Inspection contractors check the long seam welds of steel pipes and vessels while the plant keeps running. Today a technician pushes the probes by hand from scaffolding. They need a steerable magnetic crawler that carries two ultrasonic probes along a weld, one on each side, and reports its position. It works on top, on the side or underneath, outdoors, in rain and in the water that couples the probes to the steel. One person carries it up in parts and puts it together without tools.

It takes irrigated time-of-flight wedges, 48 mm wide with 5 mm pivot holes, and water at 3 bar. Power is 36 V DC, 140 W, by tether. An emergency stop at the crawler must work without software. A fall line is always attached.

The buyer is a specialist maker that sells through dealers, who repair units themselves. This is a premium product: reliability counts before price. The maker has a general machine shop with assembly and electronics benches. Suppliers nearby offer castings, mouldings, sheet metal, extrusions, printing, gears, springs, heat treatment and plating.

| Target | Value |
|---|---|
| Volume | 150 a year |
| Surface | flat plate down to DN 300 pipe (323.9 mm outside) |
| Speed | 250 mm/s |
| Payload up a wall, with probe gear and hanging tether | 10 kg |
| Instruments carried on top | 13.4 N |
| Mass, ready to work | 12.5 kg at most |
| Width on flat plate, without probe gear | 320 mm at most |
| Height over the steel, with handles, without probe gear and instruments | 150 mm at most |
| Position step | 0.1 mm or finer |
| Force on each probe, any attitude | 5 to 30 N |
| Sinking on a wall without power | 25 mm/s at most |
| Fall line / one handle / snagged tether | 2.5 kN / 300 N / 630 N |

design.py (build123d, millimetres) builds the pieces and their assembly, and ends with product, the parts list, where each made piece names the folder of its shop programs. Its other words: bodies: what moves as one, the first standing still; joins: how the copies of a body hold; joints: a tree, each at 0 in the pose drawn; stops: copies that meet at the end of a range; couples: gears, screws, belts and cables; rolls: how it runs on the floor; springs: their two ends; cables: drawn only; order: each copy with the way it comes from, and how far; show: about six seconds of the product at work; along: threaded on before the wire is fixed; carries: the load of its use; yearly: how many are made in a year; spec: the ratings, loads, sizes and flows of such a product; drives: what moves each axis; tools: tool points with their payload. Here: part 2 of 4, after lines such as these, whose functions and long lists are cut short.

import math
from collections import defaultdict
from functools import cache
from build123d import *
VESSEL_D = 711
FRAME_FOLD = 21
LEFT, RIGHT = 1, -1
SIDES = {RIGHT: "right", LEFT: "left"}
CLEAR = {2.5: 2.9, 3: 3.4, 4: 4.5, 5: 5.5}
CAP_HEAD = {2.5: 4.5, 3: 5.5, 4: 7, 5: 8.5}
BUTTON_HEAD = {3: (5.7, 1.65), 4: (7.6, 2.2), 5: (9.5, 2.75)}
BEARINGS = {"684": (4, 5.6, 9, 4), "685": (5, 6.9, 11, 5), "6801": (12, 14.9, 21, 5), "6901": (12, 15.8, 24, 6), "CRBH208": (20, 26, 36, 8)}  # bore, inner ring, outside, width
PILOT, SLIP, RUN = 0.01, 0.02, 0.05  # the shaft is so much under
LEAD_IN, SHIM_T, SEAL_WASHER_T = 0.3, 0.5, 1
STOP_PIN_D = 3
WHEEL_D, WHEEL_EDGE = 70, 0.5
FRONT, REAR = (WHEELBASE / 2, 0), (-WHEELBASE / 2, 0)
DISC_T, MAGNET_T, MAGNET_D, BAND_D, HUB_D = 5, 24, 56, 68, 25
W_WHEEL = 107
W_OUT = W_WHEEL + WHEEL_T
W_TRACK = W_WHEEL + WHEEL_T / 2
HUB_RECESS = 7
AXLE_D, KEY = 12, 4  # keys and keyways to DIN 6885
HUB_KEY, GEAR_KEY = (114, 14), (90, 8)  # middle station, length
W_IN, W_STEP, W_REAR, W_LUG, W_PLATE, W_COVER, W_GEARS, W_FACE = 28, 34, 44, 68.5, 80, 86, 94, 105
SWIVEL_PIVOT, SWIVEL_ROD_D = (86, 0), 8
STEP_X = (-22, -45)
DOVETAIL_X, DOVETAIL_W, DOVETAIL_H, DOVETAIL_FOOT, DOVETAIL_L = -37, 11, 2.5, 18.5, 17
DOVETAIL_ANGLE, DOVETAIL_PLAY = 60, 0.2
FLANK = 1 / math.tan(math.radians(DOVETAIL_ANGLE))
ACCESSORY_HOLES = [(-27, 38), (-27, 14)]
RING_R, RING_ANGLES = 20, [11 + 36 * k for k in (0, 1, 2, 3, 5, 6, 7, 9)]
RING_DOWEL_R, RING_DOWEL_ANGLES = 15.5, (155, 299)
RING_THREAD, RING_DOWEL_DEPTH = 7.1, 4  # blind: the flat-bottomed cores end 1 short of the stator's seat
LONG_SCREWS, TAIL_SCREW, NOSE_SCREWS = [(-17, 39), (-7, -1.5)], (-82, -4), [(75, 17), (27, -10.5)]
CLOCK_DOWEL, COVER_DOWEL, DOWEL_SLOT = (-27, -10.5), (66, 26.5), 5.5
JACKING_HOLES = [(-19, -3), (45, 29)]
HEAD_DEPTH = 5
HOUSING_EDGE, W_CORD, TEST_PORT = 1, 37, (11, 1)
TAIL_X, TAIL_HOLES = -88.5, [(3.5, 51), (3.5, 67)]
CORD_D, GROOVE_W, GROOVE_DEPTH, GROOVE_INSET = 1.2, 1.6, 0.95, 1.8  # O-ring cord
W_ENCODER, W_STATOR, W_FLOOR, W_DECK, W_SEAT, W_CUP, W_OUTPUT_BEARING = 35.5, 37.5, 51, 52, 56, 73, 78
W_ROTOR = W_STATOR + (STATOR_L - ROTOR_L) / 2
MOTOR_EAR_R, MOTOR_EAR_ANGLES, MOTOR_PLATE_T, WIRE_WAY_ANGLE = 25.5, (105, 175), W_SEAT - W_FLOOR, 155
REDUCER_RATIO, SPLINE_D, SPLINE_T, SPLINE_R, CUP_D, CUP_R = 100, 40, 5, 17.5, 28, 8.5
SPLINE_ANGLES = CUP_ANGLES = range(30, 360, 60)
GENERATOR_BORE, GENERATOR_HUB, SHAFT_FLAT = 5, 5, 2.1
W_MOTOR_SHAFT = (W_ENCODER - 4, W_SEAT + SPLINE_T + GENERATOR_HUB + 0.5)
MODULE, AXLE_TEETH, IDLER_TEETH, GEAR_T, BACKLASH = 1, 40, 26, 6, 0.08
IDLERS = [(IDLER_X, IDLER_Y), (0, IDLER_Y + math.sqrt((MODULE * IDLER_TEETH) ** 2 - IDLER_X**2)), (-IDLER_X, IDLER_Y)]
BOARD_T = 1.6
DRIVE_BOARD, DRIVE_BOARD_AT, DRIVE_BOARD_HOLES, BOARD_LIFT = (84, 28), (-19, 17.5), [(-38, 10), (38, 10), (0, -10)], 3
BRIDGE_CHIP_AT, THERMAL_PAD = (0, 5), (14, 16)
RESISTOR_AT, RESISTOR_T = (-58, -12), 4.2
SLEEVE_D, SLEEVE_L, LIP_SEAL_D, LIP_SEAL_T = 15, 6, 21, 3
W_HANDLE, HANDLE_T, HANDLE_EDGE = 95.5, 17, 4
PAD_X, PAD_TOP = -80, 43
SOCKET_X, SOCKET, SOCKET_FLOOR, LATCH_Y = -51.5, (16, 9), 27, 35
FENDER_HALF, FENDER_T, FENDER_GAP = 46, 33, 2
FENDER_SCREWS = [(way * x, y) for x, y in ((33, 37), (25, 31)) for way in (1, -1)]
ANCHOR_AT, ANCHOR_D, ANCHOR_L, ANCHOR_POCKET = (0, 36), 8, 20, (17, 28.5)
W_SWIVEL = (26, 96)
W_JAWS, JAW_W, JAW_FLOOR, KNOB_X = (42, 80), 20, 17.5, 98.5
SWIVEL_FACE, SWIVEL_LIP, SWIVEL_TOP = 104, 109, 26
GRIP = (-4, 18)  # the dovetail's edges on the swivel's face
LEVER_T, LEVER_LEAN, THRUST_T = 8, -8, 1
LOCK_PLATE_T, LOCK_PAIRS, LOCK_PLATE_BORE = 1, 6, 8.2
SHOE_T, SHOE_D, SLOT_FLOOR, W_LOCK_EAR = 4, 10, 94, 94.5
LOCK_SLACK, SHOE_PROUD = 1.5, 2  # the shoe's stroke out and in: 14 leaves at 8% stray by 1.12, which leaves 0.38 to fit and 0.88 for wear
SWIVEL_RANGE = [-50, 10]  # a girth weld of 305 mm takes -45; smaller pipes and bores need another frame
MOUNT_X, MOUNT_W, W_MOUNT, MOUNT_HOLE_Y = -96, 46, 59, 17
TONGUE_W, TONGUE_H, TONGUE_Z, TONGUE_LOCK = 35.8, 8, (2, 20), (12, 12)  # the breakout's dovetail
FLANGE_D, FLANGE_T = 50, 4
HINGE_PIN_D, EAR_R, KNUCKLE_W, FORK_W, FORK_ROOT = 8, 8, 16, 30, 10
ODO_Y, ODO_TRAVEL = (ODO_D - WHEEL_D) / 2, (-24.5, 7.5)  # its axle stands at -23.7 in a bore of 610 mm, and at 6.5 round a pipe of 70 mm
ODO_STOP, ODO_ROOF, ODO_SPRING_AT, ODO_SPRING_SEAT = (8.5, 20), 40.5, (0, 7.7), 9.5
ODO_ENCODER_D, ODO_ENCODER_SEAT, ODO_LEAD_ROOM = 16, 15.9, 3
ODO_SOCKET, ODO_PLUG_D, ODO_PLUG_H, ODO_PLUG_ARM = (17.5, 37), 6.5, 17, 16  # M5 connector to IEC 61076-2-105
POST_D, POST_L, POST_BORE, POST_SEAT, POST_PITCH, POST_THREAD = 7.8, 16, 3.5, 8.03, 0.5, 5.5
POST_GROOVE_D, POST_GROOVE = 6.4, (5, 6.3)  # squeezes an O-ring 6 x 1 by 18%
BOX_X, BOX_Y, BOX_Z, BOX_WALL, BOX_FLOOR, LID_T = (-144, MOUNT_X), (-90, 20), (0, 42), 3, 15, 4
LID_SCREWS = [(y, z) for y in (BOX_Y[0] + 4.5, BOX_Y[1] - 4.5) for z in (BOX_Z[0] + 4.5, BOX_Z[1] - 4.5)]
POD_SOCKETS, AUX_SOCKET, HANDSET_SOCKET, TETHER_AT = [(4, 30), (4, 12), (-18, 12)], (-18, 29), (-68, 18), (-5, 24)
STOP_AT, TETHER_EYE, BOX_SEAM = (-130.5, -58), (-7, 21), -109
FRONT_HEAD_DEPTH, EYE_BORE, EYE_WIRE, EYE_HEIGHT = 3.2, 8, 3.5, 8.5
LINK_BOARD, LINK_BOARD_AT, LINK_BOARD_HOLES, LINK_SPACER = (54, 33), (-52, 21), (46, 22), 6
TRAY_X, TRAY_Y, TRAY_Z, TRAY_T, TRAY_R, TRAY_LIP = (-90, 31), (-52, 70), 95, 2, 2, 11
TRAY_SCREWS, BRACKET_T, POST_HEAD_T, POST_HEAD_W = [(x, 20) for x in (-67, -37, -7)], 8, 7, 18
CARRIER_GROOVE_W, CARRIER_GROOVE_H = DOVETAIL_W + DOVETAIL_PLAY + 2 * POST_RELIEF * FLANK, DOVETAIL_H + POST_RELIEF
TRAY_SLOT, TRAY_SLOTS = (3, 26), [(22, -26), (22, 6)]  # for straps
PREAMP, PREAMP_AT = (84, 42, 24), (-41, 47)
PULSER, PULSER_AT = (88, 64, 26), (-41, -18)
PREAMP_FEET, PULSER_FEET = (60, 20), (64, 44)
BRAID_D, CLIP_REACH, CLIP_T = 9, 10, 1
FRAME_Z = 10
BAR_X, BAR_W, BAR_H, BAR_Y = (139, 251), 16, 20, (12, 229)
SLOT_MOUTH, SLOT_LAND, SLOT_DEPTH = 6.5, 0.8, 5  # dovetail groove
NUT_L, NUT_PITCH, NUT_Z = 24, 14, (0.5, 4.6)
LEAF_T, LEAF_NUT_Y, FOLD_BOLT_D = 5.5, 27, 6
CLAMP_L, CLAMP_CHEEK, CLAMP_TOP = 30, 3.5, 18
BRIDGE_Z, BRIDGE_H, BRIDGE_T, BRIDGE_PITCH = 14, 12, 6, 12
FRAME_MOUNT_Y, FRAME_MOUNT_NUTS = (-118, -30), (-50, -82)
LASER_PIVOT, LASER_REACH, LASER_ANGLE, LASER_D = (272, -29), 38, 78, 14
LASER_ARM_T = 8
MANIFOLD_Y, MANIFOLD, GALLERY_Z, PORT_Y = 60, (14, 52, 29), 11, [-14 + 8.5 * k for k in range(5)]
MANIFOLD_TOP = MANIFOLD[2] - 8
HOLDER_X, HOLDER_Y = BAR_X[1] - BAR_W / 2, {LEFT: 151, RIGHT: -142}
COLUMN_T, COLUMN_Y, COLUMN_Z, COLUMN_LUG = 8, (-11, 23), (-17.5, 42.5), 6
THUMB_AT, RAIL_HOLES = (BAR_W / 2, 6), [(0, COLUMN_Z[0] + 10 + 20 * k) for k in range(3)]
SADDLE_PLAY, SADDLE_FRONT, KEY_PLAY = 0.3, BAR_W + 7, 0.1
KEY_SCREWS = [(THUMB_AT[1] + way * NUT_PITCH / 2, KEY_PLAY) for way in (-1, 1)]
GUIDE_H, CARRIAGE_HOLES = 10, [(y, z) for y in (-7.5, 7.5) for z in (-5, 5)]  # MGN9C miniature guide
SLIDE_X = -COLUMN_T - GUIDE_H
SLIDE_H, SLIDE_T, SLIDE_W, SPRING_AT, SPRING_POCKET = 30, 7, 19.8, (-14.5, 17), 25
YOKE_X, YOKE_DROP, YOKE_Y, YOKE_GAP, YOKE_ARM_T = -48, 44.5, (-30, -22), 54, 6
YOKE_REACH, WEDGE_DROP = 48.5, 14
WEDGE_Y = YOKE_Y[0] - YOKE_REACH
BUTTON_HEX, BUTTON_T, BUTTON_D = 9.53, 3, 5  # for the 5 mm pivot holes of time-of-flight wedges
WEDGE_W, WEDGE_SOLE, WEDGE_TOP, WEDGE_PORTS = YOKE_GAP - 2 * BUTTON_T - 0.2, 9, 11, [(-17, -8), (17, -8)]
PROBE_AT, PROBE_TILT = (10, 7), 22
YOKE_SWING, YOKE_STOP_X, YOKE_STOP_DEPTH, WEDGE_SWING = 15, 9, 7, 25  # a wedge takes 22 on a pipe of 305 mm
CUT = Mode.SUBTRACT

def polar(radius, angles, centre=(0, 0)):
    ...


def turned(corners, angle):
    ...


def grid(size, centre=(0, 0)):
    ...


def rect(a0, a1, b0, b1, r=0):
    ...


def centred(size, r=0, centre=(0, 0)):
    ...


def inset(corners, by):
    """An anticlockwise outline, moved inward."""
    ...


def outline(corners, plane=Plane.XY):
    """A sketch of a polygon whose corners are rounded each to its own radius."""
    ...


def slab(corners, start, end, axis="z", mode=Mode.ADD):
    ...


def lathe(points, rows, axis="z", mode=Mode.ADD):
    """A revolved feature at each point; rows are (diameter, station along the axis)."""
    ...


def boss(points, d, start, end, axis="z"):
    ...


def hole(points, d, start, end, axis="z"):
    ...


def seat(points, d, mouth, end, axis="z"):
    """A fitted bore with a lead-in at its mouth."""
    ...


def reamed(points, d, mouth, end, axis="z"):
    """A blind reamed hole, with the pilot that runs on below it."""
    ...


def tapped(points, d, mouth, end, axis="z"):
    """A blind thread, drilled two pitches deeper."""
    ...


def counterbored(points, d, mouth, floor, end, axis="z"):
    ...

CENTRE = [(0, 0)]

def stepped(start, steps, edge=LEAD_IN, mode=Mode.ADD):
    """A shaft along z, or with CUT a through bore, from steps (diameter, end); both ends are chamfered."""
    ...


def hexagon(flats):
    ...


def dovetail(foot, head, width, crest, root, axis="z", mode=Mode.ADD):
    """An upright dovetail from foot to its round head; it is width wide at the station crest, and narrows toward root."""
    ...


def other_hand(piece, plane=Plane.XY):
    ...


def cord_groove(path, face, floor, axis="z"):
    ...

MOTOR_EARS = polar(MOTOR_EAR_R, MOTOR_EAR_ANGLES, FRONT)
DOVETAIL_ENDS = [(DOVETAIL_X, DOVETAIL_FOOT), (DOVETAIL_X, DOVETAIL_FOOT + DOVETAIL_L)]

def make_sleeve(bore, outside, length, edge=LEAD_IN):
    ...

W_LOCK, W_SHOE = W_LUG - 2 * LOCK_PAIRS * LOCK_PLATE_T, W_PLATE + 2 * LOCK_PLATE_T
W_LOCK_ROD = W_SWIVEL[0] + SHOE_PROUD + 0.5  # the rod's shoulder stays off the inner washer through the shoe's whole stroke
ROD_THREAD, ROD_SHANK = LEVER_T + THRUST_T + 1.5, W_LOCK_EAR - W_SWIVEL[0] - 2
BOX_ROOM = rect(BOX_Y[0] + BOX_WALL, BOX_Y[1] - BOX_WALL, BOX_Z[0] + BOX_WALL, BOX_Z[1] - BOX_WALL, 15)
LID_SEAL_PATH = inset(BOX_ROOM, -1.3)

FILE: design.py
def make_breakout_front():
    """It carries the sockets, the link board and the tether's eye; its spigot locates the box."""
    floor = BOX_X[1] - BOX_FLOOR
    with BuildPart() as p:
        slab(rect(*BOX_Y, *BOX_Z, 4), BOX_SEAM, BOX_X[1], "x")
        slab(inset(BOX_ROOM, 0.1), floor, BOX_SEAM, "x")
        cord_groove(LID_SEAL_PATH, BOX_SEAM, BOX_SEAM + GROOVE_DEPTH, "x")
        counterbored(LID_SCREWS, 3, BOX_X[1], BOX_X[1] - FRONT_HEAD_DEPTH, BOX_SEAM, "x")
        hole(POD_SOCKETS, 12, floor, BOX_X[1], "x")
        hole([AUX_SOCKET], 8, floor, BOX_X[1], "x")
        # It drops onto the tail's dovetail, and a wing screw locks it: box and tether come off as one
        dovetail((-W_MOUNT, BOX_Z[0]), (-W_MOUNT, TONGUE_Z[1]), TONGUE_W + DOVETAIL_PLAY, MOUNT_X - TONGUE_H, MOUNT_X, "x", CUT)
        hole([(MOUNT_X - TONGUE_H / 2, TONGUE_LOCK[1])], 4, BOX_Y[0], -W_MOUNT, "y")
        tapped([TETHER_EYE], 5, floor, floor + 10.8, "x")
        tapped(grid(LINK_BOARD_HOLES, LINK_BOARD_AT), 3, floor, floor + 4.8, "x")
    return p.part


def make_breakout_lid():
    with BuildPart() as p:
        slab(rect(*BOX_Y, *BOX_Z, 4), -LID_T, 0, "x")
        cord_groove(LID_SEAL_PATH, 0, -GROOVE_DEPTH, "x")
        hole(LID_SCREWS, CLEAR[3], -LID_T, 0, "x")
        hole([TETHER_AT], 12, -LID_T, 0, "x")
        hole([HANDSET_SOCKET], 8, -LID_T, 0, "x")
    return p.part


def make_carrier_post():
    """z = 0 is the housing's step. It hangs on the accessory dovetail, and is tall enough for the pods to twist."""
    front, under = STEP_X[0] - 0.5, TRAY_Z - POST_HEAD_T
    head = rect(TRAY_SCREWS[0][0] - 6, TRAY_SCREWS[-1][0] + 6, under, TRAY_Z, 1)
    with BuildPart() as p:
        slab([(-46, DOVETAIL_FOOT, 2), (front, DOVETAIL_FOOT, 2), (front, under - 14, 10), (front + 10, under, 3.2), *head[1:], head[0], (-56, under, 3.2), (-46, under - 14, 10)], -BRACKET_T, 0)
        slab(head, -POST_HEAD_W, 0)
        dovetail(*DOVETAIL_ENDS, CARRIER_GROOVE_W, -CARRIER_GROOVE_H, 0, mode=CUT)
        hole(ACCESSORY_HOLES[:1], CLEAR[4], -BRACKET_T, 0)
        hole([(x, w - W_STEP) for x, w in TRAY_SCREWS], 4, TRAY_Z, under, "y")
        mirror(about=Plane.XY, mode=Mode.REPLACE)
    return p.part


TRAY_FEET = grid(PREAMP_FEET, PREAMP_AT) + grid(PULSER_FEET, PULSER_AT)


def make_carrier_tray():
    (x0, x1), t = TRAY_X, TRAY_T
    with BuildPart() as p:
        slab([(x0, TRAY_LIP), (x0, 0, TRAY_R + t), (x1, 0, TRAY_R + t), (x1, TRAY_LIP), (x1 - t, TRAY_LIP), (x1 - t, t, TRAY_R), (x0 + t, t, TRAY_R), (x0 + t, TRAY_LIP)], *TRAY_Y, "y")
        hole(TRAY_SCREWS, CLEAR[4], 0, t)
        hole(TRAY_FEET, CLEAR[3], 0, t)
        for at in TRAY_SLOTS:
            slab(centred(TRAY_SLOT, TRAY_SLOT[0] / 2, at), 0, t, mode=CUT)
    return p.part


# ================================================================ folding frame
def slot_half(depth):
    """Half the width of the bars' dovetail groove at a depth."""
    return SLOT_MOUTH / 2 + (depth - SLOT_LAND) * FLANK


BAR_QUARTER = [(BAR_W / 2 - SLOT_DEPTH, slot_half(SLOT_DEPTH), 0.4), (BAR_W / 2 - SLOT_LAND, SLOT_MOUTH / 2), (BAR_W / 2, SLOT_MOUTH / 2, 0.4), (BAR_W / 2, BAR_H / 2, 1.5)]
BAR_HALF = BAR_QUARTER + [(-c[0], *c[1:]) for c in BAR_QUARTER[::-1]]
BAR_SECTION = BAR_HALF + [(-c[0], -c[1], *c[2:]) for c in BAR_HALF]


def nut_holes(y):
    return [(y - NUT_PITCH / 2, 0), (y + NUT_PITCH / 2, 0)]


def make_frame_bar():
    with BuildPart() as p:
        slab(BAR_SECTION, 0, BAR_Y[1] - BAR_Y[0])
    return p.part


def groove_nut(top, play, thread):
    """z = 0 is the bar's face, and the groove lies below it."""
    shoulder = NUT_Z[1] - 0.6
    half = [(slot_half(top) - play, -top), (slot_half(shoulder) - play, -shoulder), (slot_half(shoulder) - play, -NUT_Z[1])]
    with BuildPart() as p:
        slab(half + [(-x, z) for x, z in half[::-1]], -NUT_L / 2, NUT_L / 2, "y")
        hole([(0, y) for y, _ in nut_holes(0)], thread, 0, -SLOT_DEPTH)
    return p.part


def make_dovetail_nut():
    return groove_nut(NUT_Z[0], 0, 4)


def make_saddle_key():
    return groove_nut(0, KEY_PLAY, 3)


def make_fold_leaf():
    """z = 0 is the bar's face; the boss reaches in to the shim at the bar's middle."""
    with BuildPart() as p:
        slab([(-BAR_H / 2, -BAR_H / 2, BAR_H / 2), (42, -BAR_H / 2, 3), (42, BAR_H / 2, 3), (-BAR_H / 2, BAR_H / 2, BAR_H / 2)], 0, LEAF_T)
        boss(CENTRE, BAR_H, (SHIM_T - BAR_W) / 2, 0)
        seat(CENTRE, FOLD_BOLT_D, (SHIM_T - BAR_W) / 2, LEAF_T)
        hole(nut_holes(LEAF_NUT_Y), CLEAR[4], 0, LEAF_T)
    return p.part


def make_corner_clamp():
    half = BAR_W / 2 + CLAMP_CHEEK
    with BuildPart() as p:
        slab([(-half, -BAR_H / 2), (half, -BAR_H / 2), (half, CLAMP_TOP, 3), (-half, CLAMP_TOP, 3)], -CLAMP_L / 2, CLAMP_L / 2, "y")
        slab(rect(-BAR_W / 2 - 0.3, BAR_W / 2, -BAR_H, BAR_H / 2), -CLAMP_L, CLAMP_L, "y", CUT)
        hole(CENTRE, CLEAR[4], 0, half, "x")
        for end in (-1, 1):
            tapped([(-BRIDGE_PITCH / 2, BRIDGE_Z), (BRIDGE_PITCH / 2, BRIDGE_Z)], 3, end * CLAMP_L / 2, end * (CLAMP_L / 2 - 7), "y")
    return p.part


BAR_SPAN = BAR_X[1] - BAR_X[0]
BRIDGE_HOLES = [(x + way * BRIDGE_PITCH / 2, 0) for x in (0, BAR_SPAN) for way in (-1, 1)]


def make_end_bridge():
    with BuildPart() as p:
        inner = [(-11, 0), (13, 0), (22, 8, 6), (42, 8, 6), (56, -1, 6), (92, -1, 6), (BAR_SPAN - 13, 0, 20), (BAR_SPAN + 11, 0)]
        outer = [(BAR_SPAN + 11, BRIDGE_T, 2), (BAR_SPAN - 14, BRIDGE_T, 8), (84, 13, 10), (26, 15, 14), (12, BRIDGE_T, 6), (-11, BRIDGE_T, 2)]
        slab(inner + outer, -BRIDGE_H / 2, BRIDGE_H / 2)
        hole(BRIDGE_HOLES, CLEAR[3], 0, BRIDGE_T, "y")
    return p.part


def make_frame_mount():
    face, neck, bar = SWIVEL_FACE, SWIVEL_LIP + 0.5, BAR_X[0] - BAR_W / 2
    low, high = (g - FRAME_Z for g in GRIP)
    lean, (outer, inner) = (neck - face) * FLANK, FRAME_MOUNT_Y
    with BuildPart() as p:
        slab([(neck, inner), (neck, outer), (124, outer, 3), (124, -104, 6), (bar, -97), (bar, inner - 6), (bar - 6, inner)], -16, 14)
        slab([(face, low), (neck, low + lean), (neck, high - lean), (face, high)], outer, inner, "y")
        counterbored([(y, 0) for nut in FRAME_MOUNT_NUTS for y, _ in nut_holes(nut)], 4, face, bar - LEAF_T, bar, "x")
    return p.part


def make_laser_bracket():
    """x = 0 is the front bar's face."""
    with BuildPart() as p:
        slab([(0, -13), (20, -13, 2), (20, 13, 2), (0, 13)], -8, BAR_H / 2)
        counterbored(nut_holes(0), 4, 20, LEAF_T, 0, "x")
        hole([(LASER_PIVOT[0] - BAR_X[1] - BAR_W / 2, 0)], 4, -8, BAR_H / 2)
    return p.part


def make_laser_arm():
    with BuildPart() as p:
        slab([(-5, -4.5, 4.5), (LASER_REACH - 8, -13, 8), (LASER_REACH + 11, -13, 7), (LASER_REACH + 11, 12, 10), (-5, 4.5, 4.5)], 0, LASER_ARM_T)
        hole(CENTRE, CLEAR[4], 0, LASER_ARM_T)
        seat([(LASER_REACH, 0)], LASER_D, LASER_ARM_T, 0)
        hole([(LASER_REACH, LASER_ARM_T / 2)], 4, 0, -14, "y")
    return p.part


def make_manifold():
    """x = 0 is the front bar's rear face. One inlet and four outlets stand on a plugged gallery."""
    depth, length, height = MANIFOLD
    with BuildPart() as p:
        slab(rect(-depth, 0, -length / 2, length / 2, 1), MANIFOLD_TOP - height, MANIFOLD_TOP)
        counterbored(nut_holes(0), 4, -depth, -LEAF_T, 0, "x")
        lathe([(-depth / 2, GALLERY_Z)], [(6, -length / 2), (6, 8 - length / 2), (5, 8 - length / 2), (5, PORT_Y[-1] + 2.5), (0.1, PORT_Y[-1] + 3.4)], "y", CUT)
        lathe([(-depth / 2, y) for y in PORT_Y], [(5, MANIFOLD_TOP), (5, MANIFOLD_TOP - 6.5), (4.2, MANIFOLD_TOP - 6.5), (4.2, GALLERY_Z)], mode=CUT)
    return p.part


# ================================================================ probe holder
@cache
def make_left_column():
    low, high = COLUMN_Z
    with BuildPart() as p:
        slab(rect(-COLUMN_T, 0, *COLUMN_Y), low - COLUMN_LUG, high + COLUMN_LUG)
        # Saddle over the bar: the thumb screw lifts its key against the groove's flank, which draws the front cheek tight
        slab(rect(0, SADDLE_FRONT, *COLUMN_Y), -6, CLAMP_TOP)
        slab(rect(0, BAR_W + SADDLE_PLAY, -30, 30), -10, BAR_H / 2 + SADDLE_PLAY, mode=CUT)
        hole(KEY_SCREWS, CLEAR[3], SADDLE_FRONT, BAR_W, "x")
        hole([THUMB_AT], 4, CLAMP_TOP, 0)
        # Lugs that carry the spring rod and end the stroke
        for z in (low - COLUMN_LUG, high):
            slab(rect(SPRING_AT[0] - 6, -COLUMN_T, SPRING_AT[1] - 6, COLUMN_Y[1]), z, z + COLUMN_LUG)
        hole([SPRING_AT], 4.98, low - COLUMN_LUG, low)
        hole([SPRING_AT], 5.2, high, high + COLUMN_LUG)
        hole(RAIL_HOLES[::2], 3, -COLUMN_T, 0, "x")
        tapped(RAIL_HOLES[1:2], 3, -COLUMN_T, -1, "x")
    return p.part


def make_right_column():
    return other_hand(make_left_column(), Plane.XZ)


@cache
def make_left_slide():
    """z = 0 is the middle of the carriage."""
    back, top = SLIDE_X - SLIDE_T, SLIDE_H / 2
    with BuildPart() as p:
        slab([(SLIDE_X, top), (back, top), (back, 7 - YOKE_DROP, 12), (YOKE_X - 10, 7 - YOKE_DROP, 3), (YOKE_X - 10, -7 - YOKE_DROP, 3), (SLIDE_X, -7 - YOKE_DROP, 10)], -SLIDE_W / 2, SLIDE_W / 2, "y")
        slab([(back, -12), (SLIDE_X, -12), (SLIDE_X, SPRING_AT[1] - 6), (SPRING_AT[0] + 6, SPRING_AT[1] - 6), (SPRING_AT[0] + 6, COLUMN_Y[1]), (back, COLUMN_Y[1])], -top, top)
        lathe([SPRING_AT], [(8.5, top), (8.5, top - SPRING_POCKET), (5.5, top - SPRING_POCKET), (5.5, -top)], mode=CUT)
        hole(CARRIAGE_HOLES, CLEAR[3], back, SLIDE_X, "x")
        seat([(YOKE_X, -YOKE_DROP)], 6, SLIDE_W / 2, -SLIDE_W / 2, "y")
        swept = STOP_PIN_D + 4 * YOKE_STOP_X * math.sin(math.radians(YOKE_SWING / 2))
        hole([(YOKE_X + YOKE_STOP_X, -YOKE_DROP)], round(swept, 1), -SLIDE_W / 2, SLIDE_W / 2, "y")  # the yoke's stop pin swings in it
    return p.part


def make_right_slide():
    return other_hand(make_left_slide(), Plane.XZ)


ARM_X = (YOKE_GAP + YOKE_ARM_T) / 2


def make_yoke_bar():
    """The cross bar; its slots set the arms to the width of the wedge."""
    (y0, y1), half = YOKE_Y, ARM_X + 7
    with BuildPart() as p:
        slab([(-half, y0, 1), (half, y0, 1), (half, y1, 1), (13, y1, 3.2), (13, -10, 1), (-13, -10, 1), (-13, y1, 3.2), (-half, y1, 1)], -5, 5)
        for way in (-1, 1):
            slab(centred((17, CLEAR[3]), CLEAR[3] / 2, (way * (ARM_X - 4), 0)), y0, y1, "y", CUT)
        reamed(CENTRE, 6, -10, -20, "y")  # the pivot screw's shoulder, not its thread, takes the bending
        hole(CENTRE, 5, -10, y0, "y")
        reamed([(way * YOKE_STOP_X, 0) for way in (-1, 1)], STOP_PIN_D, -10, -10 - YOKE_STOP_DEPTH, "y")
    return p.part


def wedge_stops():
    """Two pins in a yoke arm: the wedge's nose swings up against one, and its heel against the other."""
    nose = turned([(-14, WEDGE_TOP + STOP_PIN_D / 2)], -WEDGE_SWING)
    heel = Vector(PROBE_AT) + Vector(turned([(7, STOP_PIN_D / 2)], -PROBE_TILT)[0])
    return [(WEDGE_Y + y, z - WEDGE_DROP) for y, z in nose + turned([(heel.X, heel.Y)], WEDGE_SWING)]


def make_yoke_arm():
    y0 = YOKE_Y[0]
    with BuildPart() as p:
        slab([(y0 + 3, 7.5, 1), (WEDGE_Y - 13, 7.5, 4), (WEDGE_Y - 5, -5 - WEDGE_DROP, 4.5), (WEDGE_Y + 3, -5 - WEDGE_DROP, 12), (y0 - 12, -7.5, 12), (y0 + 3, -7.5, 1)], -YOKE_ARM_T / 2, YOKE_ARM_T / 2, "x")
        slab(rect(y0, y0 + 5, -5.05, 5.05), -YOKE_ARM_T, YOKE_ARM_T, "x", CUT)
        tapped(CENTRE, 3, y0, y0 - 9, "y")
        hole([(WEDGE_Y, -WEDGE_DROP)], 4, -YOKE_ARM_T, YOKE_ARM_T, "x")
        seat(wedge_stops(), STOP_PIN_D - 0.02, YOKE_ARM_T / 2, -YOKE_ARM_T / 2, "x")
    return p.part


def make_pivot_button():
    with BuildPart() as p:
        stepped(-YOKE_ARM_T, [(4, -1.3), (3, 0), (BUTTON_D - 0.1, BUTTON_T + 4)], 0.5)
        slab(hexagon(BUTTON_HEX), 0, BUTTON_T)
    return p.part


def make_ring(bore, outside, length):
    return make_sleeve(bore, outside, length, 0)


HOLDER_SPRING = {"wire": 0.8, "outer": 8, "active_coils": 22, "free_length": 75}  # 9 to 22 N
ODO_SPRING = {"wire": 0.6, "outer": 6.5, "active_coils": 28, "free_length": 76}  # 4 to 10 N, 5.2 on the flat
ODO_SPRING_L = ODO_ROOF - ODO_Y - ODO_SPRING_SEAT


def spring_tube(spring, length):
    return make_ring(spring["outer"] - 2 * spring["wire"], spring["outer"], length)


def holder_spring_length(side):
    return COLUMN_Z[1] - (carriage_height(side) + SLIDE_H / 2 - SPRING_POCKET)


def make_left_holder_spring():
    return spring_tube(HOLDER_SPRING, holder_spring_length(LEFT))


def make_right_holder_spring():
    return spring_tube(HOLDER_SPRING, holder_spring_length(RIGHT))


def make_odometer_spring():
    return spring_tube(ODO_SPRING, ODO_SPRING_L)


# ================================================================ bought parts
def make_cap_screw(d, length):
    with BuildPart() as p:
        stepped(-length, [(d, 0), (CAP_HEAD[d], d)], d / 10)
        slab(hexagon(0.8 * d), 0.45 * d, d, mode=CUT)
    return p.part


def make_button_screw(d, length):
    head, height = BUTTON_HEAD[d]
    with BuildPart() as p:
        lathe(CENTRE, [(d, -length), (d, 0), (head, 0), (head, 0.15 * height), (0.9 * head, 0.4 * height), (0.4 * head, height)])
        slab(hexagon(0.6 * d), 0.3 * height, height, mode=CUT)
    return p.part


def make_set_screw(d, length):
    with BuildPart() as p:
        stepped(-length, [(d, 0)])
        slab(hexagon(d / 2), -0.4 * d, 0, mode=CUT)
    return p.part


def make_shoulder_screw(length):
    """ISO 7379, 6 mm shoulder; z = 0 is the shoulder's foot."""
    with BuildPart() as p:
        stepped(-9.5, [(5, 0), (6 - RUN, length), (10, length + 4.5)])
        slab(hexagon(3), length + 2, length + 4.5, mode=CUT)
    return p.part


def make_eye_bolt():
    """z = 0 is the collar's face, and the eye opens along x."""
    with BuildPart() as p:
        stepped(-9.5, [(5, 0), (10, 2.5)])
        with Locations(Pos(0, 0, EYE_HEIGHT) * Rot(0, 90, 0)):
            Torus((EYE_BORE + EYE_WIRE) / 2, EYE_WIRE / 2, rotation=(0, 0, 180))
    return p.part


def make_dowel(d, length):
    with BuildPart() as p:
        stepped(0, [(d, length)], d / 10)
    return p.part


def make_key(length):
    with BuildPart() as p:
        slab(centred((KEY, length), KEY / 2), 0, KEY, "x")
    return p.part


def make_lock_nut():
    with BuildPart() as p:
        slab(hexagon(10), 0, 5.2)
        lathe(CENTRE, [(9.4, 5.2), (8, 7)])
        hole(CENTRE, 6, 0, 7)
    return p.part


def wings(span, height, thickness):
    slab([(-4, 1), (4, 1), (span / 2, height / 2, 2), (span / 2, height, 2.5), (5, height, 2), (2, height / 2), (-2, height / 2), (-5, height, 2), (-span / 2, height, 2.5), (-span / 2, height / 2, 2)], -thickness / 2, thickness / 2, "y")


def make_wing_knob(d, length):
    with BuildPart() as p:
        stepped(-length, [(d, 0), (2 * d, 6)])
        wings(4 * d + 4, 11, 3)
    return p.part


def make_wing_nut():
    with BuildPart() as p:
        lathe(CENTRE, [(10, 0), (8, 6.5)])
        wings(25, 13, 2)
        hole(CENTRE, 5, 0, 13)
    return p.part


def make_thumb_screw():
    with BuildPart() as p:
        stepped(-16, [(4, 0), (8, 6), (16, 9.5)])
        slab(hexagon(3), 7, 9.5, mode=CUT)
    return p.part


def make_ball_lock_pin():
    """z = 0 is the face of its head; the button frees two balls behind the fork."""
    with BuildPart() as p:
        lathe(CENTRE, [(6, -FORK_W - 8), (HINGE_PIN_D - 0.04, -FORK_W - 7), (HINGE_PIN_D - 0.04, 0), (12, 0), (12, 3), (9, 6), (9, 17), (13, 21), (13, 24), (6, 24), (6, 28)])
        with Locations(*((way * 3, 0, -FORK_W - 1.2) for way in (-1, 1))):
            Sphere(1.5)
    return p.part


def make_handle_latch():
    wall = SOCKET_X - SOCKET[0] / 2 - PAD_X
    with BuildPart() as p:
        stepped(-wall - 4.5, [(5, 0.5 - wall), (8, 0), (6, 5), (13, 11)], 0.6)
        slab(hexagon(10), 0, 3)
    return p.part


def make_inner_ring(size):
    bore, inner, _, width = BEARINGS[size]
    return make_ring(bore, inner, width)


def make_outer_ring(size):
    _, inner, outside, width = BEARINGS[size]
    return make_sleeve(inner + 0.3, outside, width, 0.2)


def make_lip_seal():
    with BuildPart() as p:
        boss(CENTRE, LIP_SEAL_D, 0, LIP_SEAL_T)
        lathe(CENTRE, [(16.5, 0), (SLEEVE_D, 0.8), (SLEEVE_D, 1.2), (16.5, 2.1), (15.4, LIP_SEAL_T)], mode=CUT)
    return p.part


def make_cord(path):
    rim = outline(path).wire()
    with BuildPart() as p:
        with BuildSketch(Plane(rim @ 0, z_dir=rim % 0)):
            Circle(CORD_D / 2)
        sweep(path=rim)
    return p.part


def make_circular_spline():
    with BuildPart() as p:
        stepped(0, [(SPLINE_D, SPLINE_T)])
        hole(CENTRE, CUP_D + 0.2, 0, SPLINE_T)
        hole(polar(SPLINE_R, SPLINE_ANGLES), CLEAR[3], 0, SPLINE_T)
    return p.part


def make_flexspline():
    with BuildPart() as p:
        boss(CENTRE, CUP_D, W_SEAT + 0.4 - W_CUP, 0)
        hole(CENTRE, CUP_D - 0.8, W_SEAT - W_CUP, -2)
        hole(CENTRE, 6, -2, 0)
        hole(polar(CUP_R, CUP_ANGLES), CLEAR[2.5], -2, 0)
    return p.part


def make_wave_generator():
    with BuildPart() as p:
        stepped(0.5, [(CUP_D - 1, SPLINE_T), (12, SPLINE_T + GENERATOR_HUB)])
        stepped(0.5, [(GENERATOR_BORE, SPLINE_T + GENERATOR_HUB)], mode=CUT)
        hole([(0, SPLINE_T + GENERATOR_HUB / 2)], 3, 0, 7, "x")
    return p.part


def make_brake_resistor():
    with BuildPart() as p:
        slab(rect(-3.5, 12.5, -5, 5, 0.5), 0, RESISTOR_T)
        hole(CENTRE, CLEAR[3], 0, RESISTOR_T)
    return p.part


def make_thermal_pad():
    with BuildPart() as p:
        slab(centred(THERMAL_PAD), 0, BOARD_LIFT)
    return p.part


def make_odometer_encoder():
    with BuildPart() as p:
        stepped(0, [(ODO_ENCODER_D, 12)])
        hole(CENTRE, 4.1, 1, 12)
    return p.part


def make_o_ring(bore, cord):
    with BuildPart() as p:
        Torus((bore + cord) / 2, cord / 2)
    return p.part


def make_odometer_socket():
    """z = 0 is the sealed face of its flange."""
    with BuildPart() as p:
        stepped(-4.5, [(5, 7)])
        slab(hexagon(6.5), 0, 2)
        hole(CENTRE, 3.4, 7, 3)
    return p.part


def make_odometer_plug():
    """It shares the socket's origin, and its lead leaves toward -y."""
    with BuildPart() as p:
        stepped(2.5, [(ODO_PLUG_D, 8.5), (5.5, 9.5), (ODO_PLUG_D, ODO_PLUG_H)])
        lathe([(0, ODO_PLUG_H - ODO_PLUG_D / 2)], [(5.5, 0), (5.5, -10), (3.5, -ODO_PLUG_ARM)], "y")
        hole(CENTRE, 5, 2.5, 7)
    return p.part


def make_spacer(length):
    with BuildPart() as p:
        slab(hexagon(5), 0, length)
        boss(CENTRE, 3, -4, 0)
        hole(CENTRE, 3, length, length - 5.2)
    return p.part


def make_gland(d, bore, thread):
    with BuildPart() as p:
        lathe(CENTRE, [(d, -thread), (d, 0), (d + 2, 0), (d + 2, d + 3), (d - 1, d + 6)])
        slab(hexagon(d + 3), 0, 3)
        slab(hexagon(d + 3), 5, d + 2)
        hole(CENTRE, bore, -thread, d + 6)
    return p.part


def make_gland_nut():
    with BuildPart() as p:
        slab(hexagon(15), 0, 2.8)
        hole(CENTRE, 12, 0, 2.8)
    return p.part


def make_cable_clip():
    loop = [(-CLIP_REACH, BRAID_D / 2 + CLIP_T)]
    with BuildPart() as p:
        slab(rect(-4, 4, -CLIP_REACH, 4), 0, 2 * CLIP_T)
        boss(loop, BRAID_D + 2 * CLIP_T, -4, 4, "x")
        hole(loop, BRAID_D, -4, 4, "x")
        hole(CENTRE, CLEAR[3], 0, 2 * CLIP_T)
    return p.part


def make_socket(d):
    with BuildPart() as p:
        stepped(-12, [(d, 0), (d + 3, 2.5)])
        hole(CENTRE, d - 3, 2.5, -5)
    return p.part


PLUG_L = 24


def make_plug(d):
    with BuildPart() as p:
        lathe(CENTRE, [(d - 3, -5), (d - 3, 2.5), (d, 2.5), (d, 14), (d - 1.5, 14), (d - 1.5, 18), (6, PLUG_L)])
    return p.part


def make_socket_cap(d, grip):
    with BuildPart() as p:
        lathe(CENTRE, [(d - 3, -5), (d - 3, 2.5), (grip, 2.5), (grip, 12), (grip - 4, 15)])
    return p.part


def make_stop_switch():
    with BuildPart() as p:
        stepped(-22, [(16, 0), (20, 2.5)])
        hole(CENTRE, 8.1, 2.5, -9)
    return p.part


def make_stop_button():
    with BuildPart() as p:
        stepped(-6, [(8, 5.5), (16, 11.5)], 0)
        fillet(p.edges().sort_by(Axis.Z)[-1], 3)
    return p.part


def instrument_case(size, feet):
    slab(centred(size, 4), 0, size[2])
    hole(grid(feet), 3, 0, 6)


BNC_Y, BNC_Z, BNC_L = (-2, 14), 17, 40


def make_preamplifier():
    nose = PREAMP[0] / 2
    with BuildPart() as p:
        instrument_case(PREAMP, PREAMP_FEET)
        chamfer(p.edges().group_by(Axis.Z)[-1], 2.5)
        slab(rect(-18, -17.2, -PREAMP[1], PREAMP[1]), PREAMP[2] - 0.5, PREAMP[2], mode=CUT)  # the end cap's seam
        lathe([(y, BNC_Z) for y in BNC_Y], [(9, nose), (9, nose + 8), (13, nose + 8), (13, nose + 22), (8, nose + 24), (6, nose + BNC_L)], "x")
    return p.part


GUARD_AT, GUARD_NECK, GUARD_R, GUARD_BEND = (6, 17), 40, 65, 55
PULSER_KNOB = (-33, 6)


def make_pulser():
    with BuildPart() as p:
        instrument_case(PULSER, PULSER_FEET)
        fillet(p.edges().group_by(Axis.Z)[-1], 2)
        # The lid has a ribbed field, four sunk screws and a wing screw
        slab(rect(-27, 32, -25, 25, 2), PULSER[2] - 0.6, PULSER[2], mode=CUT)
        for y in (-19, 3, 13):
            slab(centred((52, 3), 1, (2.5, y)), PULSER[2] - 0.6, PULSER[2])
        screws = grid((PULSER[0] - 12, PULSER[1] - 12))
        hole(screws, 6, PULSER[2] - 1.5, PULSER[2])
        lathe(screws, [(5, PULSER[2] - 1.5), (5, PULSER[2] - 1), (3, PULSER[2])])
        hole(screws, 2, PULSER[2] - 1, PULSER[2])
        hole([PULSER_KNOB], 4, PULSER[2] - 9.5, PULSER[2])
        hole([GUARD_AT], 12, -PULSER[0] / 2, 7 - PULSER[0] / 2, "x")
    return p.part


def make_spiral_guard():
    """A cable gland whose spiral tail bends toward +x."""
    with BuildPart() as p:
        lathe(CENTRE, [(12, -6), (12, 0), (15, 0), (15, 14), (18, 16), (18, GUARD_NECK - 8), (13, GUARD_NECK)])
        hole(CENTRE, 6.4, -6, GUARD_NECK)
        bend = Axis((GUARD_R, 0, GUARD_NECK), (0, 1, 0))
        for start, sweep_by, d in [(0, GUARD_BEND, 8)] + [(3 + 7 * k, 3, 16 - 0.5 * k) for k in range(8)]:
            with BuildSketch(Plane.XY.offset(GUARD_NECK), mode=Mode.PRIVATE) as coil:
                Circle(d / 2)
                Circle(3.2, mode=CUT)
            revolve(coil.sketch.rotate(bend, start), bend, sweep_by)
    return p.part


LASER_Z = (-24, 22)


def make_laser():
    with BuildPart() as p:
        stepped(LASER_Z[0], [(LASER_D - RUN, LASER_ARM_T), (16, 16), (8, LASER_Z[1])], 0.6)
        hole(CENTRE, 7, LASER_Z[0], LASER_Z[0] + 2)
    return p.part


BARB_L, BARB_HEX = 11, 3


def make_barb():
    with BuildPart() as p:
        lathe(CENTRE, [(5, -5), (5, 0), (2.7, 3), (2.7, 7), (3.3, 7), (2.4, BARB_L)])
        slab(hexagon(7), 0, BARB_HEX)
        hole(CENTRE, 1.8, -5, BARB_L)
    return p.part


def make_guide_rail():
    """x = 0 is the face that it stands on."""
    with BuildPart() as p:
        slab(rect(-6.5, 0, -4.5, 4.5), *COLUMN_Z)
        for way in (-1, 1):
            slab(centred((1.6, 1.6), 0, (-4.5, way * 4.5)), *COLUMN_Z, mode=CUT)
        lathe(RAIL_HOLES, [(6, -6.5), (6, -3), (3.5, -3), (3.5, 0)], "x", CUT)
    return p.part

def make_guide_carriage():
    with BuildPart() as p:
        slab(rect(-GUIDE_H, -2, -10, 10, 0.5), -14.5, 14.5)
        slab(rect(-6.55, 0, -4.55, 4.55), -15, 15, mode=CUT)
        for way in (-1, 1):
            slab(centred((1.5, 1.5), 0, (-4.5, way * 4.5)), -14.5, 14.5)
        hole(CARRIAGE_HOLES, 3, -GUIDE_H, 3.6 - GUIDE_H, "x")
    return p.part


PROBE_SEAT = Pos(0, *PROBE_AT) * Rot(-PROBE_TILT, 0, 0)
PROBE_L = 34


def make_wedge():
    """The origin is on the pivot; +y points away from the weld."""
    with BuildPart() as p:
        slab(rect(-WEDGE_W / 2, WEDGE_W / 2, -18, 20, 3), -WEDGE_SOLE, WEDGE_TOP)
        with Locations(PROBE_SEAT):
            Box(60, 60, 20, align=(Align.CENTER, Align.CENTER, Align.MIN), mode=CUT)
            Cylinder(6, 14, mode=CUT)
        for way in (-1, 1):
            hole(CENTRE, BUTTON_D, way * WEDGE_W / 2, way * (WEDGE_W / 2 - 4.5), "x")
        lathe(WEDGE_PORTS, [(5, WEDGE_TOP), (5, WEDGE_TOP - 6), (2.5, WEDGE_TOP - 6), (2.5, -WEDGE_SOLE)], mode=CUT)
    return p.part


def make_probe():
    with BuildPart() as p:
        stepped(-7, [(12, 0), (16, 16), (8, 28), (5, PROBE_L)], 0.5)
    return p.part


# ================================================================ where the links stand
POD_TILT = math.degrees(math.atan2(W_TRACK, (VESSEL_D + WHEEL_D) / 2))
HINGE_Z = (W_OUT - WHEEL_EDGE) * math.sin(math.radians(POD_TILT)) + WHEEL_D / 2 * math.cos(math.radians(POD_TILT))
WORLD = Location()
SIDE = {s: Pos(0, 0, HINGE_Z) * Rot(-s * POD_TILT, 0, 0) for s in SIDES}
POD = {s: SIDE[s] * Rot(90, 0, 0) for s in SIDES}
HALF = {RIGHT: SIDE[RIGHT] * Pos(0, 0, FRAME_Z), LEFT: SIDE[RIGHT] * Pos(0, 0, FRAME_Z) * Rot(-FRAME_FOLD, 0, 0)}
VESSEL_AXIS = SIDE[RIGHT] * Pos(0, -W_TRACK, -(VESSEL_D + WHEEL_D) / 2)
TOWARD = {"+x": Rot(0, 90, 0), "-x": Rot(0, -90, 0), "+y": Rot(-90, 0, 0), "-y": Rot(90, 0, 0), "+z": Rot(0, 0, 0), "-z": Rot(180, 0, 0)}  # turns a part's +z that way


def outward(side, at, w, turn=0):
    """A place in a pod, with +z pointing away from the hinge."""
    return POD[side] * Pos(*at, -side * w) * Rot(0, 0, turn) * TOWARD["+z" if side == RIGHT else "-z"]


def inward(side, at, w, turn=0):
    return outward(side, at, w, turn) * TOWARD["-z"]


def wedge_pose(side):
    """Height and tilt, in its half of the frame, of a wedge that lies on the vessel."""
    centre = (HALF[side].inverse() * VESSEL_AXIS).position
    radius, off = VESSEL_D / 2 + WEDGE_SOLE, HOLDER_Y[side] + side * WEDGE_Y - centre.Y
    return centre.Z + math.sqrt(radius**2 - off**2), -math.degrees(math.asin(off / radius))


def carriage_height(side):
    return round(wedge_pose(side)[0] + WEDGE_DROP + YOKE_DROP, 1)


# ================================================================ copies, bodies, joints and the order of assembly
# Screws go in with medium thread locker, water fittings with thread sealant, and gears and bushes with grease.
PLACES, BODIES = defaultdict(list), defaultdict(list, {"right pod": []})
JOINS, JOINTS, STOPS, COUPLES, SPRINGS, DRIVES, WHEELS = [], [], [], [], [], [], []


def point(frame, *at):
    return [round(v, 4) for v in (frame * Pos(*at or (0, 0, 0))).position]


def way(frame, *along):
    return [round(v, 6) for v in (frame * Pos(*along or (0, 0, 1))).position - frame.position]


def place(piece, body, at, **joins):
    """Adds a copy to a body and gives its name; press=... and the like name what it is joined to."""
    PLACES[piece].append(at)
    name = f"{piece}-{len(PLACES[piece])}"
    BODIES[body].append(name)
    JOINS.extend([name, other, kind] for kind, other in joins.items())
    return name


def joint(name, on, moves, at, axis=None, kind="hinge", **more):
    JOINTS.append({"name": name, "type": kind, "on": on, "moves": moves, "at": point(at), "axis": axis or way(at), **more})


class Group:
    """A sub-assembly. Each piece comes in along its own +z, unless come says otherwise."""

    def __init__(self, name):
        self.name, self.steps = name, []

    def put(self, copies, come, travel=70, **more):
        self.steps.append({"put": copies, "from": come, "travel": travel, **more} if self.steps else {"put": copies})

    def fit(self, piece, body, at, come=None, travel=70, **joins):
        name = place(piece, body, at, **joins)
        self.put([name], come or way(at), travel)
        return name

    def fit_all(self, piece, body, places, come=None, **joins):
        names = [place(piece, body, at, **joins) for at in places]
        self.put(names, come or way(places[0]))
        return names

    def bearing(self, size, at, inner, outer, come=None):
        """inner and outer: each ring's body, and the copy that it is pressed on or bonded into, if that is there yet."""
        rings = [place(f"Bearing {size} {ring}", body, at, **({join: on} if on else {})) for ring, join, (body, on) in (("inner", "press", inner), ("outer", "glue", outer))]
        self.put(rings, come or way(at))
        return rings

    def seal(self, screw, body, places):
        """Screws whose holes lead into a sealed room."""
        self.fit_all("Sealing washer", body, places)
        self.fit_all(screw, body, [at * Pos(0, 0, SEAL_WASHER_T) for at in places])

    def take(self, other, come, travel=120):
        self.steps += [{"group": other.name, "steps": other.steps}, {"put": [f"@{other.name}"], "from": come, "travel": travel}]


GENERATOR_SCREW = Pos(0, 0, SPLINE_T + GENERATOR_HUB / 2) * TOWARD["+x"]
POST = outward(RIGHT, ODO_SOCKET, W_COVER)
BOARDS = {s: outward(s, DRIVE_BOARD_AT, W_DECK + BOARD_LIFT, 90 + 90 * s) for s in SIDES}


def fit_motor_and_reducer(g, s, housing):
    """Rotor and bearings are pressed onto the bare shaft on the bench. The cartridge then slips into the housing, and two screws free it again."""
    hand, pod, rotor = SIDES[s], f"{SIDES[s]} pod", f"{SIDES[s]} rotor"
    out, back = way(SIDE[s], 0, s, 0), way(SIDE[s], 0, -s, 0)
    generator = outward(s, FRONT, W_SEAT)
    g.fit("Motor encoder", pod, outward(s, FRONT, W_ENCODER), glue=housing)
    stator = g.fit("Stator", pod, outward(s, FRONT, W_STATOR), glue=housing)

    cartridge = Group(f"{hand} motor cartridge")
    shaft = cartridge.fit("Motor shaft", rotor, outward(s, FRONT, W_MOTOR_SHAFT[0]))
    magnets = cartridge.fit("Rotor", rotor, outward(s, FRONT, W_ROTOR), back, press=shaft, glue=shaft)
    cartridge.fit("Encoder disc", rotor, inward(s, FRONT, W_ROTOR), glue=magnets)
    cartridge.bearing("684", inward(s, FRONT, W_ENCODER), (rotor, shaft), (pod, None))
    _, ring = cartridge.bearing("685", outward(s, FRONT, W_FLOOR - 1), (rotor, shaft), (pod, None))
    cartridge.fit("Motor plate", pod, outward(s, FRONT, W_FLOOR, sum(MOTOR_EAR_ANGLES) * (s == LEFT)), glue=ring)
    wave = cartridge.fit("Wave generator", rotor, generator)
    cartridge.fit("Set screw M3x4", rotor, generator * GENERATOR_SCREW * Pos(0, 0, SHAFT_FLAT + 4), travel=20)
    g.take(cartridge, out)
    g.fit_all("Screw M4x12", pod, [outward(s, at, W_SEAT) for at in MOTOR_EARS])
    spline = generator * Rot(0, 0, -sum(MOTOR_EAR_ANGLES) * (s == LEFT))
    g.fit("Circular spline", pod, spline)
    g.fit_all("Screw M3x10", pod, [spline * Pos(*at, SPLINE_T) for at in polar(SPLINE_R, SPLINE_ANGLES)])
    joint(rotor, pod, rotor, outward(s, FRONT, W_ROTOR), way(SIDE[s], 0, 1, 0))
    # Rated and peak are the reducer's; at 0.045 N m/A x 100 x 65% they take 1.7 and 3.8 A. 410 degrees a second are 250 mm/s and 6830 rpm.
    # Up a wall the right pod lifts most of the 10 kg: 4.0 N m, and 0.5 of drag. Skidding round on the spot adds 3.3.
    DRIVES.append({"joint": f"{hand} drive", "by": [stator, magnets], "rated": 5, "peak": 11, "speed": 410, "brake": False})
    return wave


def fit_electronics(g, s):
    pod = f"{SIDES[s]} pod"
    g.fit("Brake resistor", pod, outward(s, RESISTOR_AT, W_DECK))
    g.fit("Screw M3x8", pod, outward(s, RESISTOR_AT, W_DECK + RESISTOR_T))
    card = Group(f"{SIDES[s]} drive board")
    board = card.fit("Drive board", pod, BOARDS[s])
    card.fit_all("Board spacer", pod, [BOARDS[s] * Pos(*at) * TOWARD["-z"] for at in DRIVE_BOARD_HOLES], glue=board)
    card.fit("Thermal pad", pod, BOARDS[s] * Pos(*BRIDGE_CHIP_AT) * TOWARD["-z"], glue=board)
    g.take(card, way(BOARDS[s]))
    g.fit_all("Screw M3x8", pod, [BOARDS[s] * Pos(*at, BOARD_T) for at in DRIVE_BOARD_HOLES])


def fit_wheel(g, s, at, turn, body, shaft):
    wheel, base = Group(f"{body} wheel"), outward(s, at, W_WHEEL, turn)
    hub = wheel.fit("Hub", body, base)
    inner = wheel.fit("Pole disc", body, base, press=hub, glue=hub)
    magnet = wheel.fit("Ring magnet", body, base * Pos(0, 0, DISC_T), glue=inner)
    wheel.fit("Guard band", body, base * Pos(0, 0, DISC_T), glue=magnet)
    outer = wheel.fit("Pole disc", body, base * Pos(0, 0, DISC_T + MAGNET_T), press=hub, glue=magnet)
    g.fit("Seal sleeve", body, outward(s, at, W_GEARS + 6), glue=shaft)  # set in sealant, so that no water passes under it
    g.fit("Hub key", body, outward(s, at, HUB_KEY[0], turn) * Pos(AXLE_D / 2 - 2.5, 0), way(base, 1, 0, 0), 10)
    g.take(wheel, way(base))
    g.fit("Wheel washer", body, outward(s, at, W_OUT - HUB_RECESS))
    g.fit("Screw M5x10", body, outward(s, at, W_OUT - HUB_RECESS + 2))
    WHEELS.append([body, outer])


def fit_gear_case(g, s, housing, wave):
    hand, pod = SIDES[s], f"{SIDES[s]} pod"
    out, back, axis = way(SIDE[s], 0, s, 0), way(SIDE[s], 0, -s, 0), way(SIDE[s], 0, 1, 0)
    bodies = [f"{hand} drive", f"{hand} idler 1", f"{hand} idler 2", f"{hand} idler 3", f"{hand} rear axle"]
    centres, teeth, turns = [FRONT, *IDLERS, REAR], [AXLE_TEETH, *[IDLER_TEETH] * 3, AXLE_TEETH], [0]
    for k in range(4):  # each gear shows a gap to the tooth of the one before
        line = math.degrees(math.atan2(centres[k + 1][1] - centres[k][1], centres[k + 1][0] - centres[k][0]))
        turns.append(line + 180 + ((line - turns[k]) * teeth[k] + 180) / teeth[k + 1])
    axles = [(centres[k], turns[k], bodies[k]) for k in (0, 4)]

    case = Group(f"{hand} bearing plate")
    plate = case.fit(f"{hand.title()} bearing plate", pod, POD[s])
    case.fit_all("Dowel 6x20", pod, [outward(s, at, W_PLATE) for at in IDLERS], press=plate)
    case.fit("Dowel 4x10", pod, outward(s, COVER_DOWEL, W_PLATE), press=plate)
    if s == RIGHT:
        # The socket's crimped wires pass the post and take their housing on the bench; it is plugged onto J4 as the plate is laid on
        post = Group("socket post")
        post.fit("Socket post", pod, POST, press=plate)
        post.put([place("Post seal", pod, POST * Pos(0, 0, sum(POST_GROOVE) / 2))], out, 20)
        post.fit("Odometer socket", pod, POST * Pos(0, 0, POST_L))
        case.take(post, out)
    # The crossed roller ring keeps the wheel's moment off the flexspline. These two bearings alone locate the axles:
    # the smaller one's bond holds 1.6 kN, and a skidding wheel pulls with 0.2
    rings = [case.bearing(size, outward(s, at, w), (body, None), (pod, plate))[0] for (at, _, body), size, w in zip(axles, ("CRBH208", "6801"), (W_OUTPUT_BEARING, W_PLATE + 1))]
    output = Group(f"{hand} output")
    shafts = [output.fit("Front axle", bodies[0], outward(s, FRONT, W_PLATE), press=rings[0])]
    cup = output.fit("Flexspline", bodies[0], outward(s, FRONT, W_CUP), back)
    output.fit_all("Screw M2.5x6", bodies[0], [inward(s, at, W_CUP - 2) for at in polar(CUP_R, CUP_ANGLES, FRONT)])
    case.take(output, back)
    shafts.append(case.fit("Rear axle", bodies[4], outward(s, REAR, W_PLATE, turns[4]), back, press=rings[1]))
    case.fit("Case seal", pod, POD[s] * Pos(0, 0, -s * (W_PLATE + GROOVE_DEPTH - CORD_D / 2)), back)
    case.fit("Case seal", pod, POD[s] * Pos(0, 0, -s * (W_COVER - GROOVE_DEPTH + CORD_D / 2)), out)

    for at, turn, body in axles:
        key = outward(s, at, GEAR_KEY[0], turn)
        case.fit("Gear key", body, key * Pos(AXLE_D / 2 - 2.5, 0), way(key, 1, 0, 0), 10)
    case.fit("Shim ring", bodies[0], outward(s, FRONT, W_COVER))
    gears = []
    for at, turn, body, count in zip(centres, turns, bodies, teeth):
        if count == AXLE_TEETH:
            gears.append(case.fit("Axle gear", body, outward(s, at, W_COVER, turn)))
        else:
            idler = Group(body)
            gears.append(idler.fit("Idler", body, outward(s, at, W_COVER + 1, turn)))
            idler.fit("Needle bearing", body, outward(s, at, W_COVER + 1), press=gears[-1])
            case.take(idler, out)
        joint(body, pod, body, outward(s, at, GEAR_KEY[0]), axis)
    # The outboard bearings are pressed on while the axles can still be backed; their outer rings float in the cover
    for (at, _, body), shaft in zip(axles, shafts):
        case.bearing("6901", outward(s, at, W_GEARS), (body, shaft), (pod, None))
    g.fit("Dowel 4x16", pod, outward(s, CLOCK_DOWEL, W_PLATE - 6), press=housing)
    g.take(case, out)
    COUPLES.insert(0, {"follows": f"{hand} rotor", "drive": bodies[0], "ratio": -REDUCER_RATIO, "between": [wave, cup], "unit": True})
    COUPLES.extend({"follows": bodies[k + 1], "drive": bodies[k], "ratio": -teeth[k] / teeth[k + 1], "between": [gears[k + 1], gears[k]]} for k in range(4))

    lid = Group(f"{hand} side cover")
    cover = lid.fit(f"{hand.title()} side cover", pod, POD[s])
    lid.fit_all("Lip seal", pod, [outward(s, at, W_FACE - LIP_SEAL_T) for at in (FRONT, REAR)], press=cover)
    g.take(lid, out)
    g.seal("Screw M4x60", pod, [inward(s, at, W_IN + HEAD_DEPTH) for at in LONG_SCREWS])
    g.seal("Screw M4x45", pod, [inward(s, TAIL_SCREW, W_REAR + HEAD_DEPTH)])
    g.seal("Screw M4x30", pod, [outward(s, at, W_FACE - HEAD_DEPTH) for at in NOSE_SCREWS])
    g.seal("Screw M4x10", pod, [outward(s, at, W_FACE - HEAD_DEPTH) for at in JACKING_HOLES])
    g.seal("Screw M4x10", pod, [inward(s, TEST_PORT, W_IN + HEAD_DEPTH)])
    return [(*axle, shaft) for axle, shaft in zip(axles, shafts)]


def fit_free_swivel(g, housing):
    """Only the drag of two wave washers holds it."""
    pod, body = "left pod", "left swivel"
    swivel = g.fit("Left swivel", body, POD[LEFT], [1, 0, 0])
    g.fit("Swivel rod", pod, outward(LEFT, SWIVEL_PIVOT, (sum(W_SWIVEL) - ROD_SHANK) / 2), travel=100, glue=housing)
    for end in (inward(LEFT, SWIVEL_PIVOT, W_SWIVEL[0]), outward(LEFT, SWIVEL_PIVOT, W_SWIVEL[1])):
        washer = g.fit("Wave washer", pod, end, travel=20)
        g.fit("Lock nut", pod, end * Pos(0, 0, 0.5), travel=20)
    return [washer, swivel]


def fit_locking_swivel(g, housing):
    """The outer lever is the rod's head and the inner one its nut. With greased threads a thumb's 45 N pull 1.5 kN, which pinch
    twelve faces of stainless steel on bronze between ear and shoe: at a friction of 0.15 they hold 14 N m."""
    body, out, back, head_at = "right swivel", way(SIDE[RIGHT], 0, -1, 0), way(SIDE[RIGHT], 0, 1, 0), W_LOCK_EAR + SHOE_PROUD
    caliper = Group(body)
    caliper.fit("Right swivel", body, POD[RIGHT])
    at = outward(RIGHT, SWIVEL_PIVOT, W_SHOE)
    shoe = place("Swivel shoe", body, at)
    caliper.steps.append({"put": [shoe], "path": [way(at, 0, 0, W_LUG - W_PLATE), [-30, 0, 0]]})
    # The two outer leaves are linings of shoe and lug. The rod, started through the inner ear, carries the other twelve onto the lug
    caliper.fit("Swivel shim", body, outward(RIGHT, SWIVEL_PIVOT, W_PLATE + LOCK_PLATE_T), [-1, 0, 0], glue=shoe)
    g.fit("Lock plate", "right pod", outward(RIGHT, (0, 0), W_PLATE), [1, 0, 0], glue=housing)
    pairs = [W_LOCK + 2 * k * LOCK_PLATE_T for k in range(LOCK_PAIRS)]
    shims = caliper.fit_all("Swivel shim", body, [outward(RIGHT, SWIVEL_PIVOT, w) for w in pairs], [-1, 0, 0])
    plates = caliper.fit_all("Lock plate", "right pod", [outward(RIGHT, (0, 0), w + LOCK_PLATE_T) for w in pairs], [-1, 0, 0])
    g.take(caliper, [1, 0, 0])
    rod = g.fit("Swivel rod", body, outward(RIGHT, SWIVEL_PIVOT, W_LOCK_ROD), back, 100)
    g.fit("Thrust washer", body, outward(RIGHT, SWIVEL_PIVOT, head_at), travel=20)
    # The rod is turned into the outer lever, and bonded where this pack locks with both levers upright
    g.fit("Lever", body, outward(RIGHT, SWIVEL_PIVOT, head_at + THRUST_T + LEVER_T / 2, LEVER_LEAN), out, 20, glue=rod)
    g.fit("Thrust washer", body, inward(RIGHT, SWIVEL_PIVOT, W_SWIVEL[0]), travel=20)
    g.fit("Lever", body, outward(RIGHT, SWIVEL_PIVOT, W_SWIVEL[0] - THRUST_T - LEVER_T / 2, LEVER_LEAN), back, 20)
    return [shims[0], plates[0]]


def fit_swivel(g, s, housing):
    hand, holder = SIDES[s], (fit_locking_swivel if s == RIGHT else fit_free_swivel)(g, housing)
    girth = {"after": {"pod hinge": 2 * POD_TILT, "frame fold": FRAME_FOLD}, "lifted": True} if s == RIGHT else {}
    joint(f"{hand} swivel", f"{hand} pod", f"{hand} swivel", outward(s, SWIVEL_PIVOT, W_LUG), way(SIDE[s], 0, -1, 0), range=SWIVEL_RANGE, holds_by=holder, **girth)


def fit_jaws(g, s):
    body, up = f"{SIDES[s]} swivel", way(SIDE[s])
    g.fit_all("Black jaw" if s == RIGHT else "Jaw", body, [POD[s] * Pos(0, 0, -s * w) for w in W_JAWS], up)
    g.fit_all("Jaw knob", body, [SIDE[s] * Pos(KNOB_X, s * w, SWIVEL_TOP) * Rot(0, 0, 60) for w in W_JAWS])


def build_pod(s):
    hand = SIDES[s]
    g, up = Group(f"{hand} pod"), way(SIDE[s])
    pod = g.name
    housing = g.fit(f"{hand.title()} housing", pod, POD[s])
    g.fit("Cord gland", pod, inward(s, REAR, W_CORD, 30))
    wave = fit_motor_and_reducer(g, s, housing)
    fit_electronics(g, s)
    axles = fit_gear_case(g, s, housing, wave)
    fit_swivel(g, s, housing)
    for axle in axles:
        fit_wheel(g, s, *axle)
    fender = outward(s, (0, 0), W_FACE, 0 if s == RIGHT else 180)
    if s == RIGHT:
        g.fit("Odometer plug", pod, POST * Pos(0, 0, POST_L))  # four screws and this plug change the measuring wheel, and the pod stays shut
        g.take(build_odometer(fender), way(fender))
    else:
        g.fit("Left fender", pod, fender)
        g.fit("Screw M4x10", pod, fender * Pos(*ANCHOR_AT, FENDER_T))
    g.fit_all("Screw M4x35", pod, [fender * Pos(*at, FENDER_T - 4) for at in FENDER_SCREWS])
    g.fit("Handle", pod, POD[s] * Pos(0, 0, -s * W_HANDLE), up)
    g.fit("Handle latch", pod, SIDE[s] * Pos(PAD_X, s * W_HANDLE, LATCH_Y) * TOWARD["-x"])
    g.fit("Tail mount", pod, POD[s] * Pos(0, 0, -s * W_MOUNT), [-1, 0, 0])
    g.fit_all("Screw M4x10", pod, [SIDE[s] * Pos(TAIL_X - 3, s * w, z) * TOWARD["-x"] for z, w in TAIL_HOLES])
    g.fit_all("Dowel 2x6", pod, [inward(s, at, W_IN + RING_DOWEL_DEPTH) for at in polar(RING_DOWEL_R, RING_DOWEL_ANGLES, FRONT)], press=housing)
    if s == RIGHT:
        g.fit("Tail dovetail", pod, SIDE[s] * Pos(MOUNT_X, -W_MOUNT), [-1, 0, 0])
        g.fit_all("Screw M4x12", pod, [SIDE[s] * Pos(MOUNT_X - 3, -w, MOUNT_HOLE_Y) * TOWARD["-x"] for _, w in TAIL_HOLES])
        g.fit("Coupling fork", pod, POD[s] * Pos(*FRONT), way(SIDE[s], 0, 1, 0))
    else:
        g.take(build_twist_joint(), way(SIDE[s], 0, -1, 0))
        fit_jaws(g, s)
    for at, aside in zip(polar(RING_R, RING_ANGLES, FRONT), polar(2, RING_ANGLES)):
        head = inward(s, at, W_IN - FLANGE_T)
        g.steps.append({"put": [place("Button screw M4x10", pod, head)], "path": [way(head, 0, 0, 10.5), way(POD[s], *aside, 0), way(head, 0, 0, 50)]})
    if s == LEFT:
        g.take(build_carrier(), up)
        g.fit("Thumb screw", pod, inward(s, ACCESSORY_HOLES[0], W_STEP - BRACKET_T), travel=20)
    return g
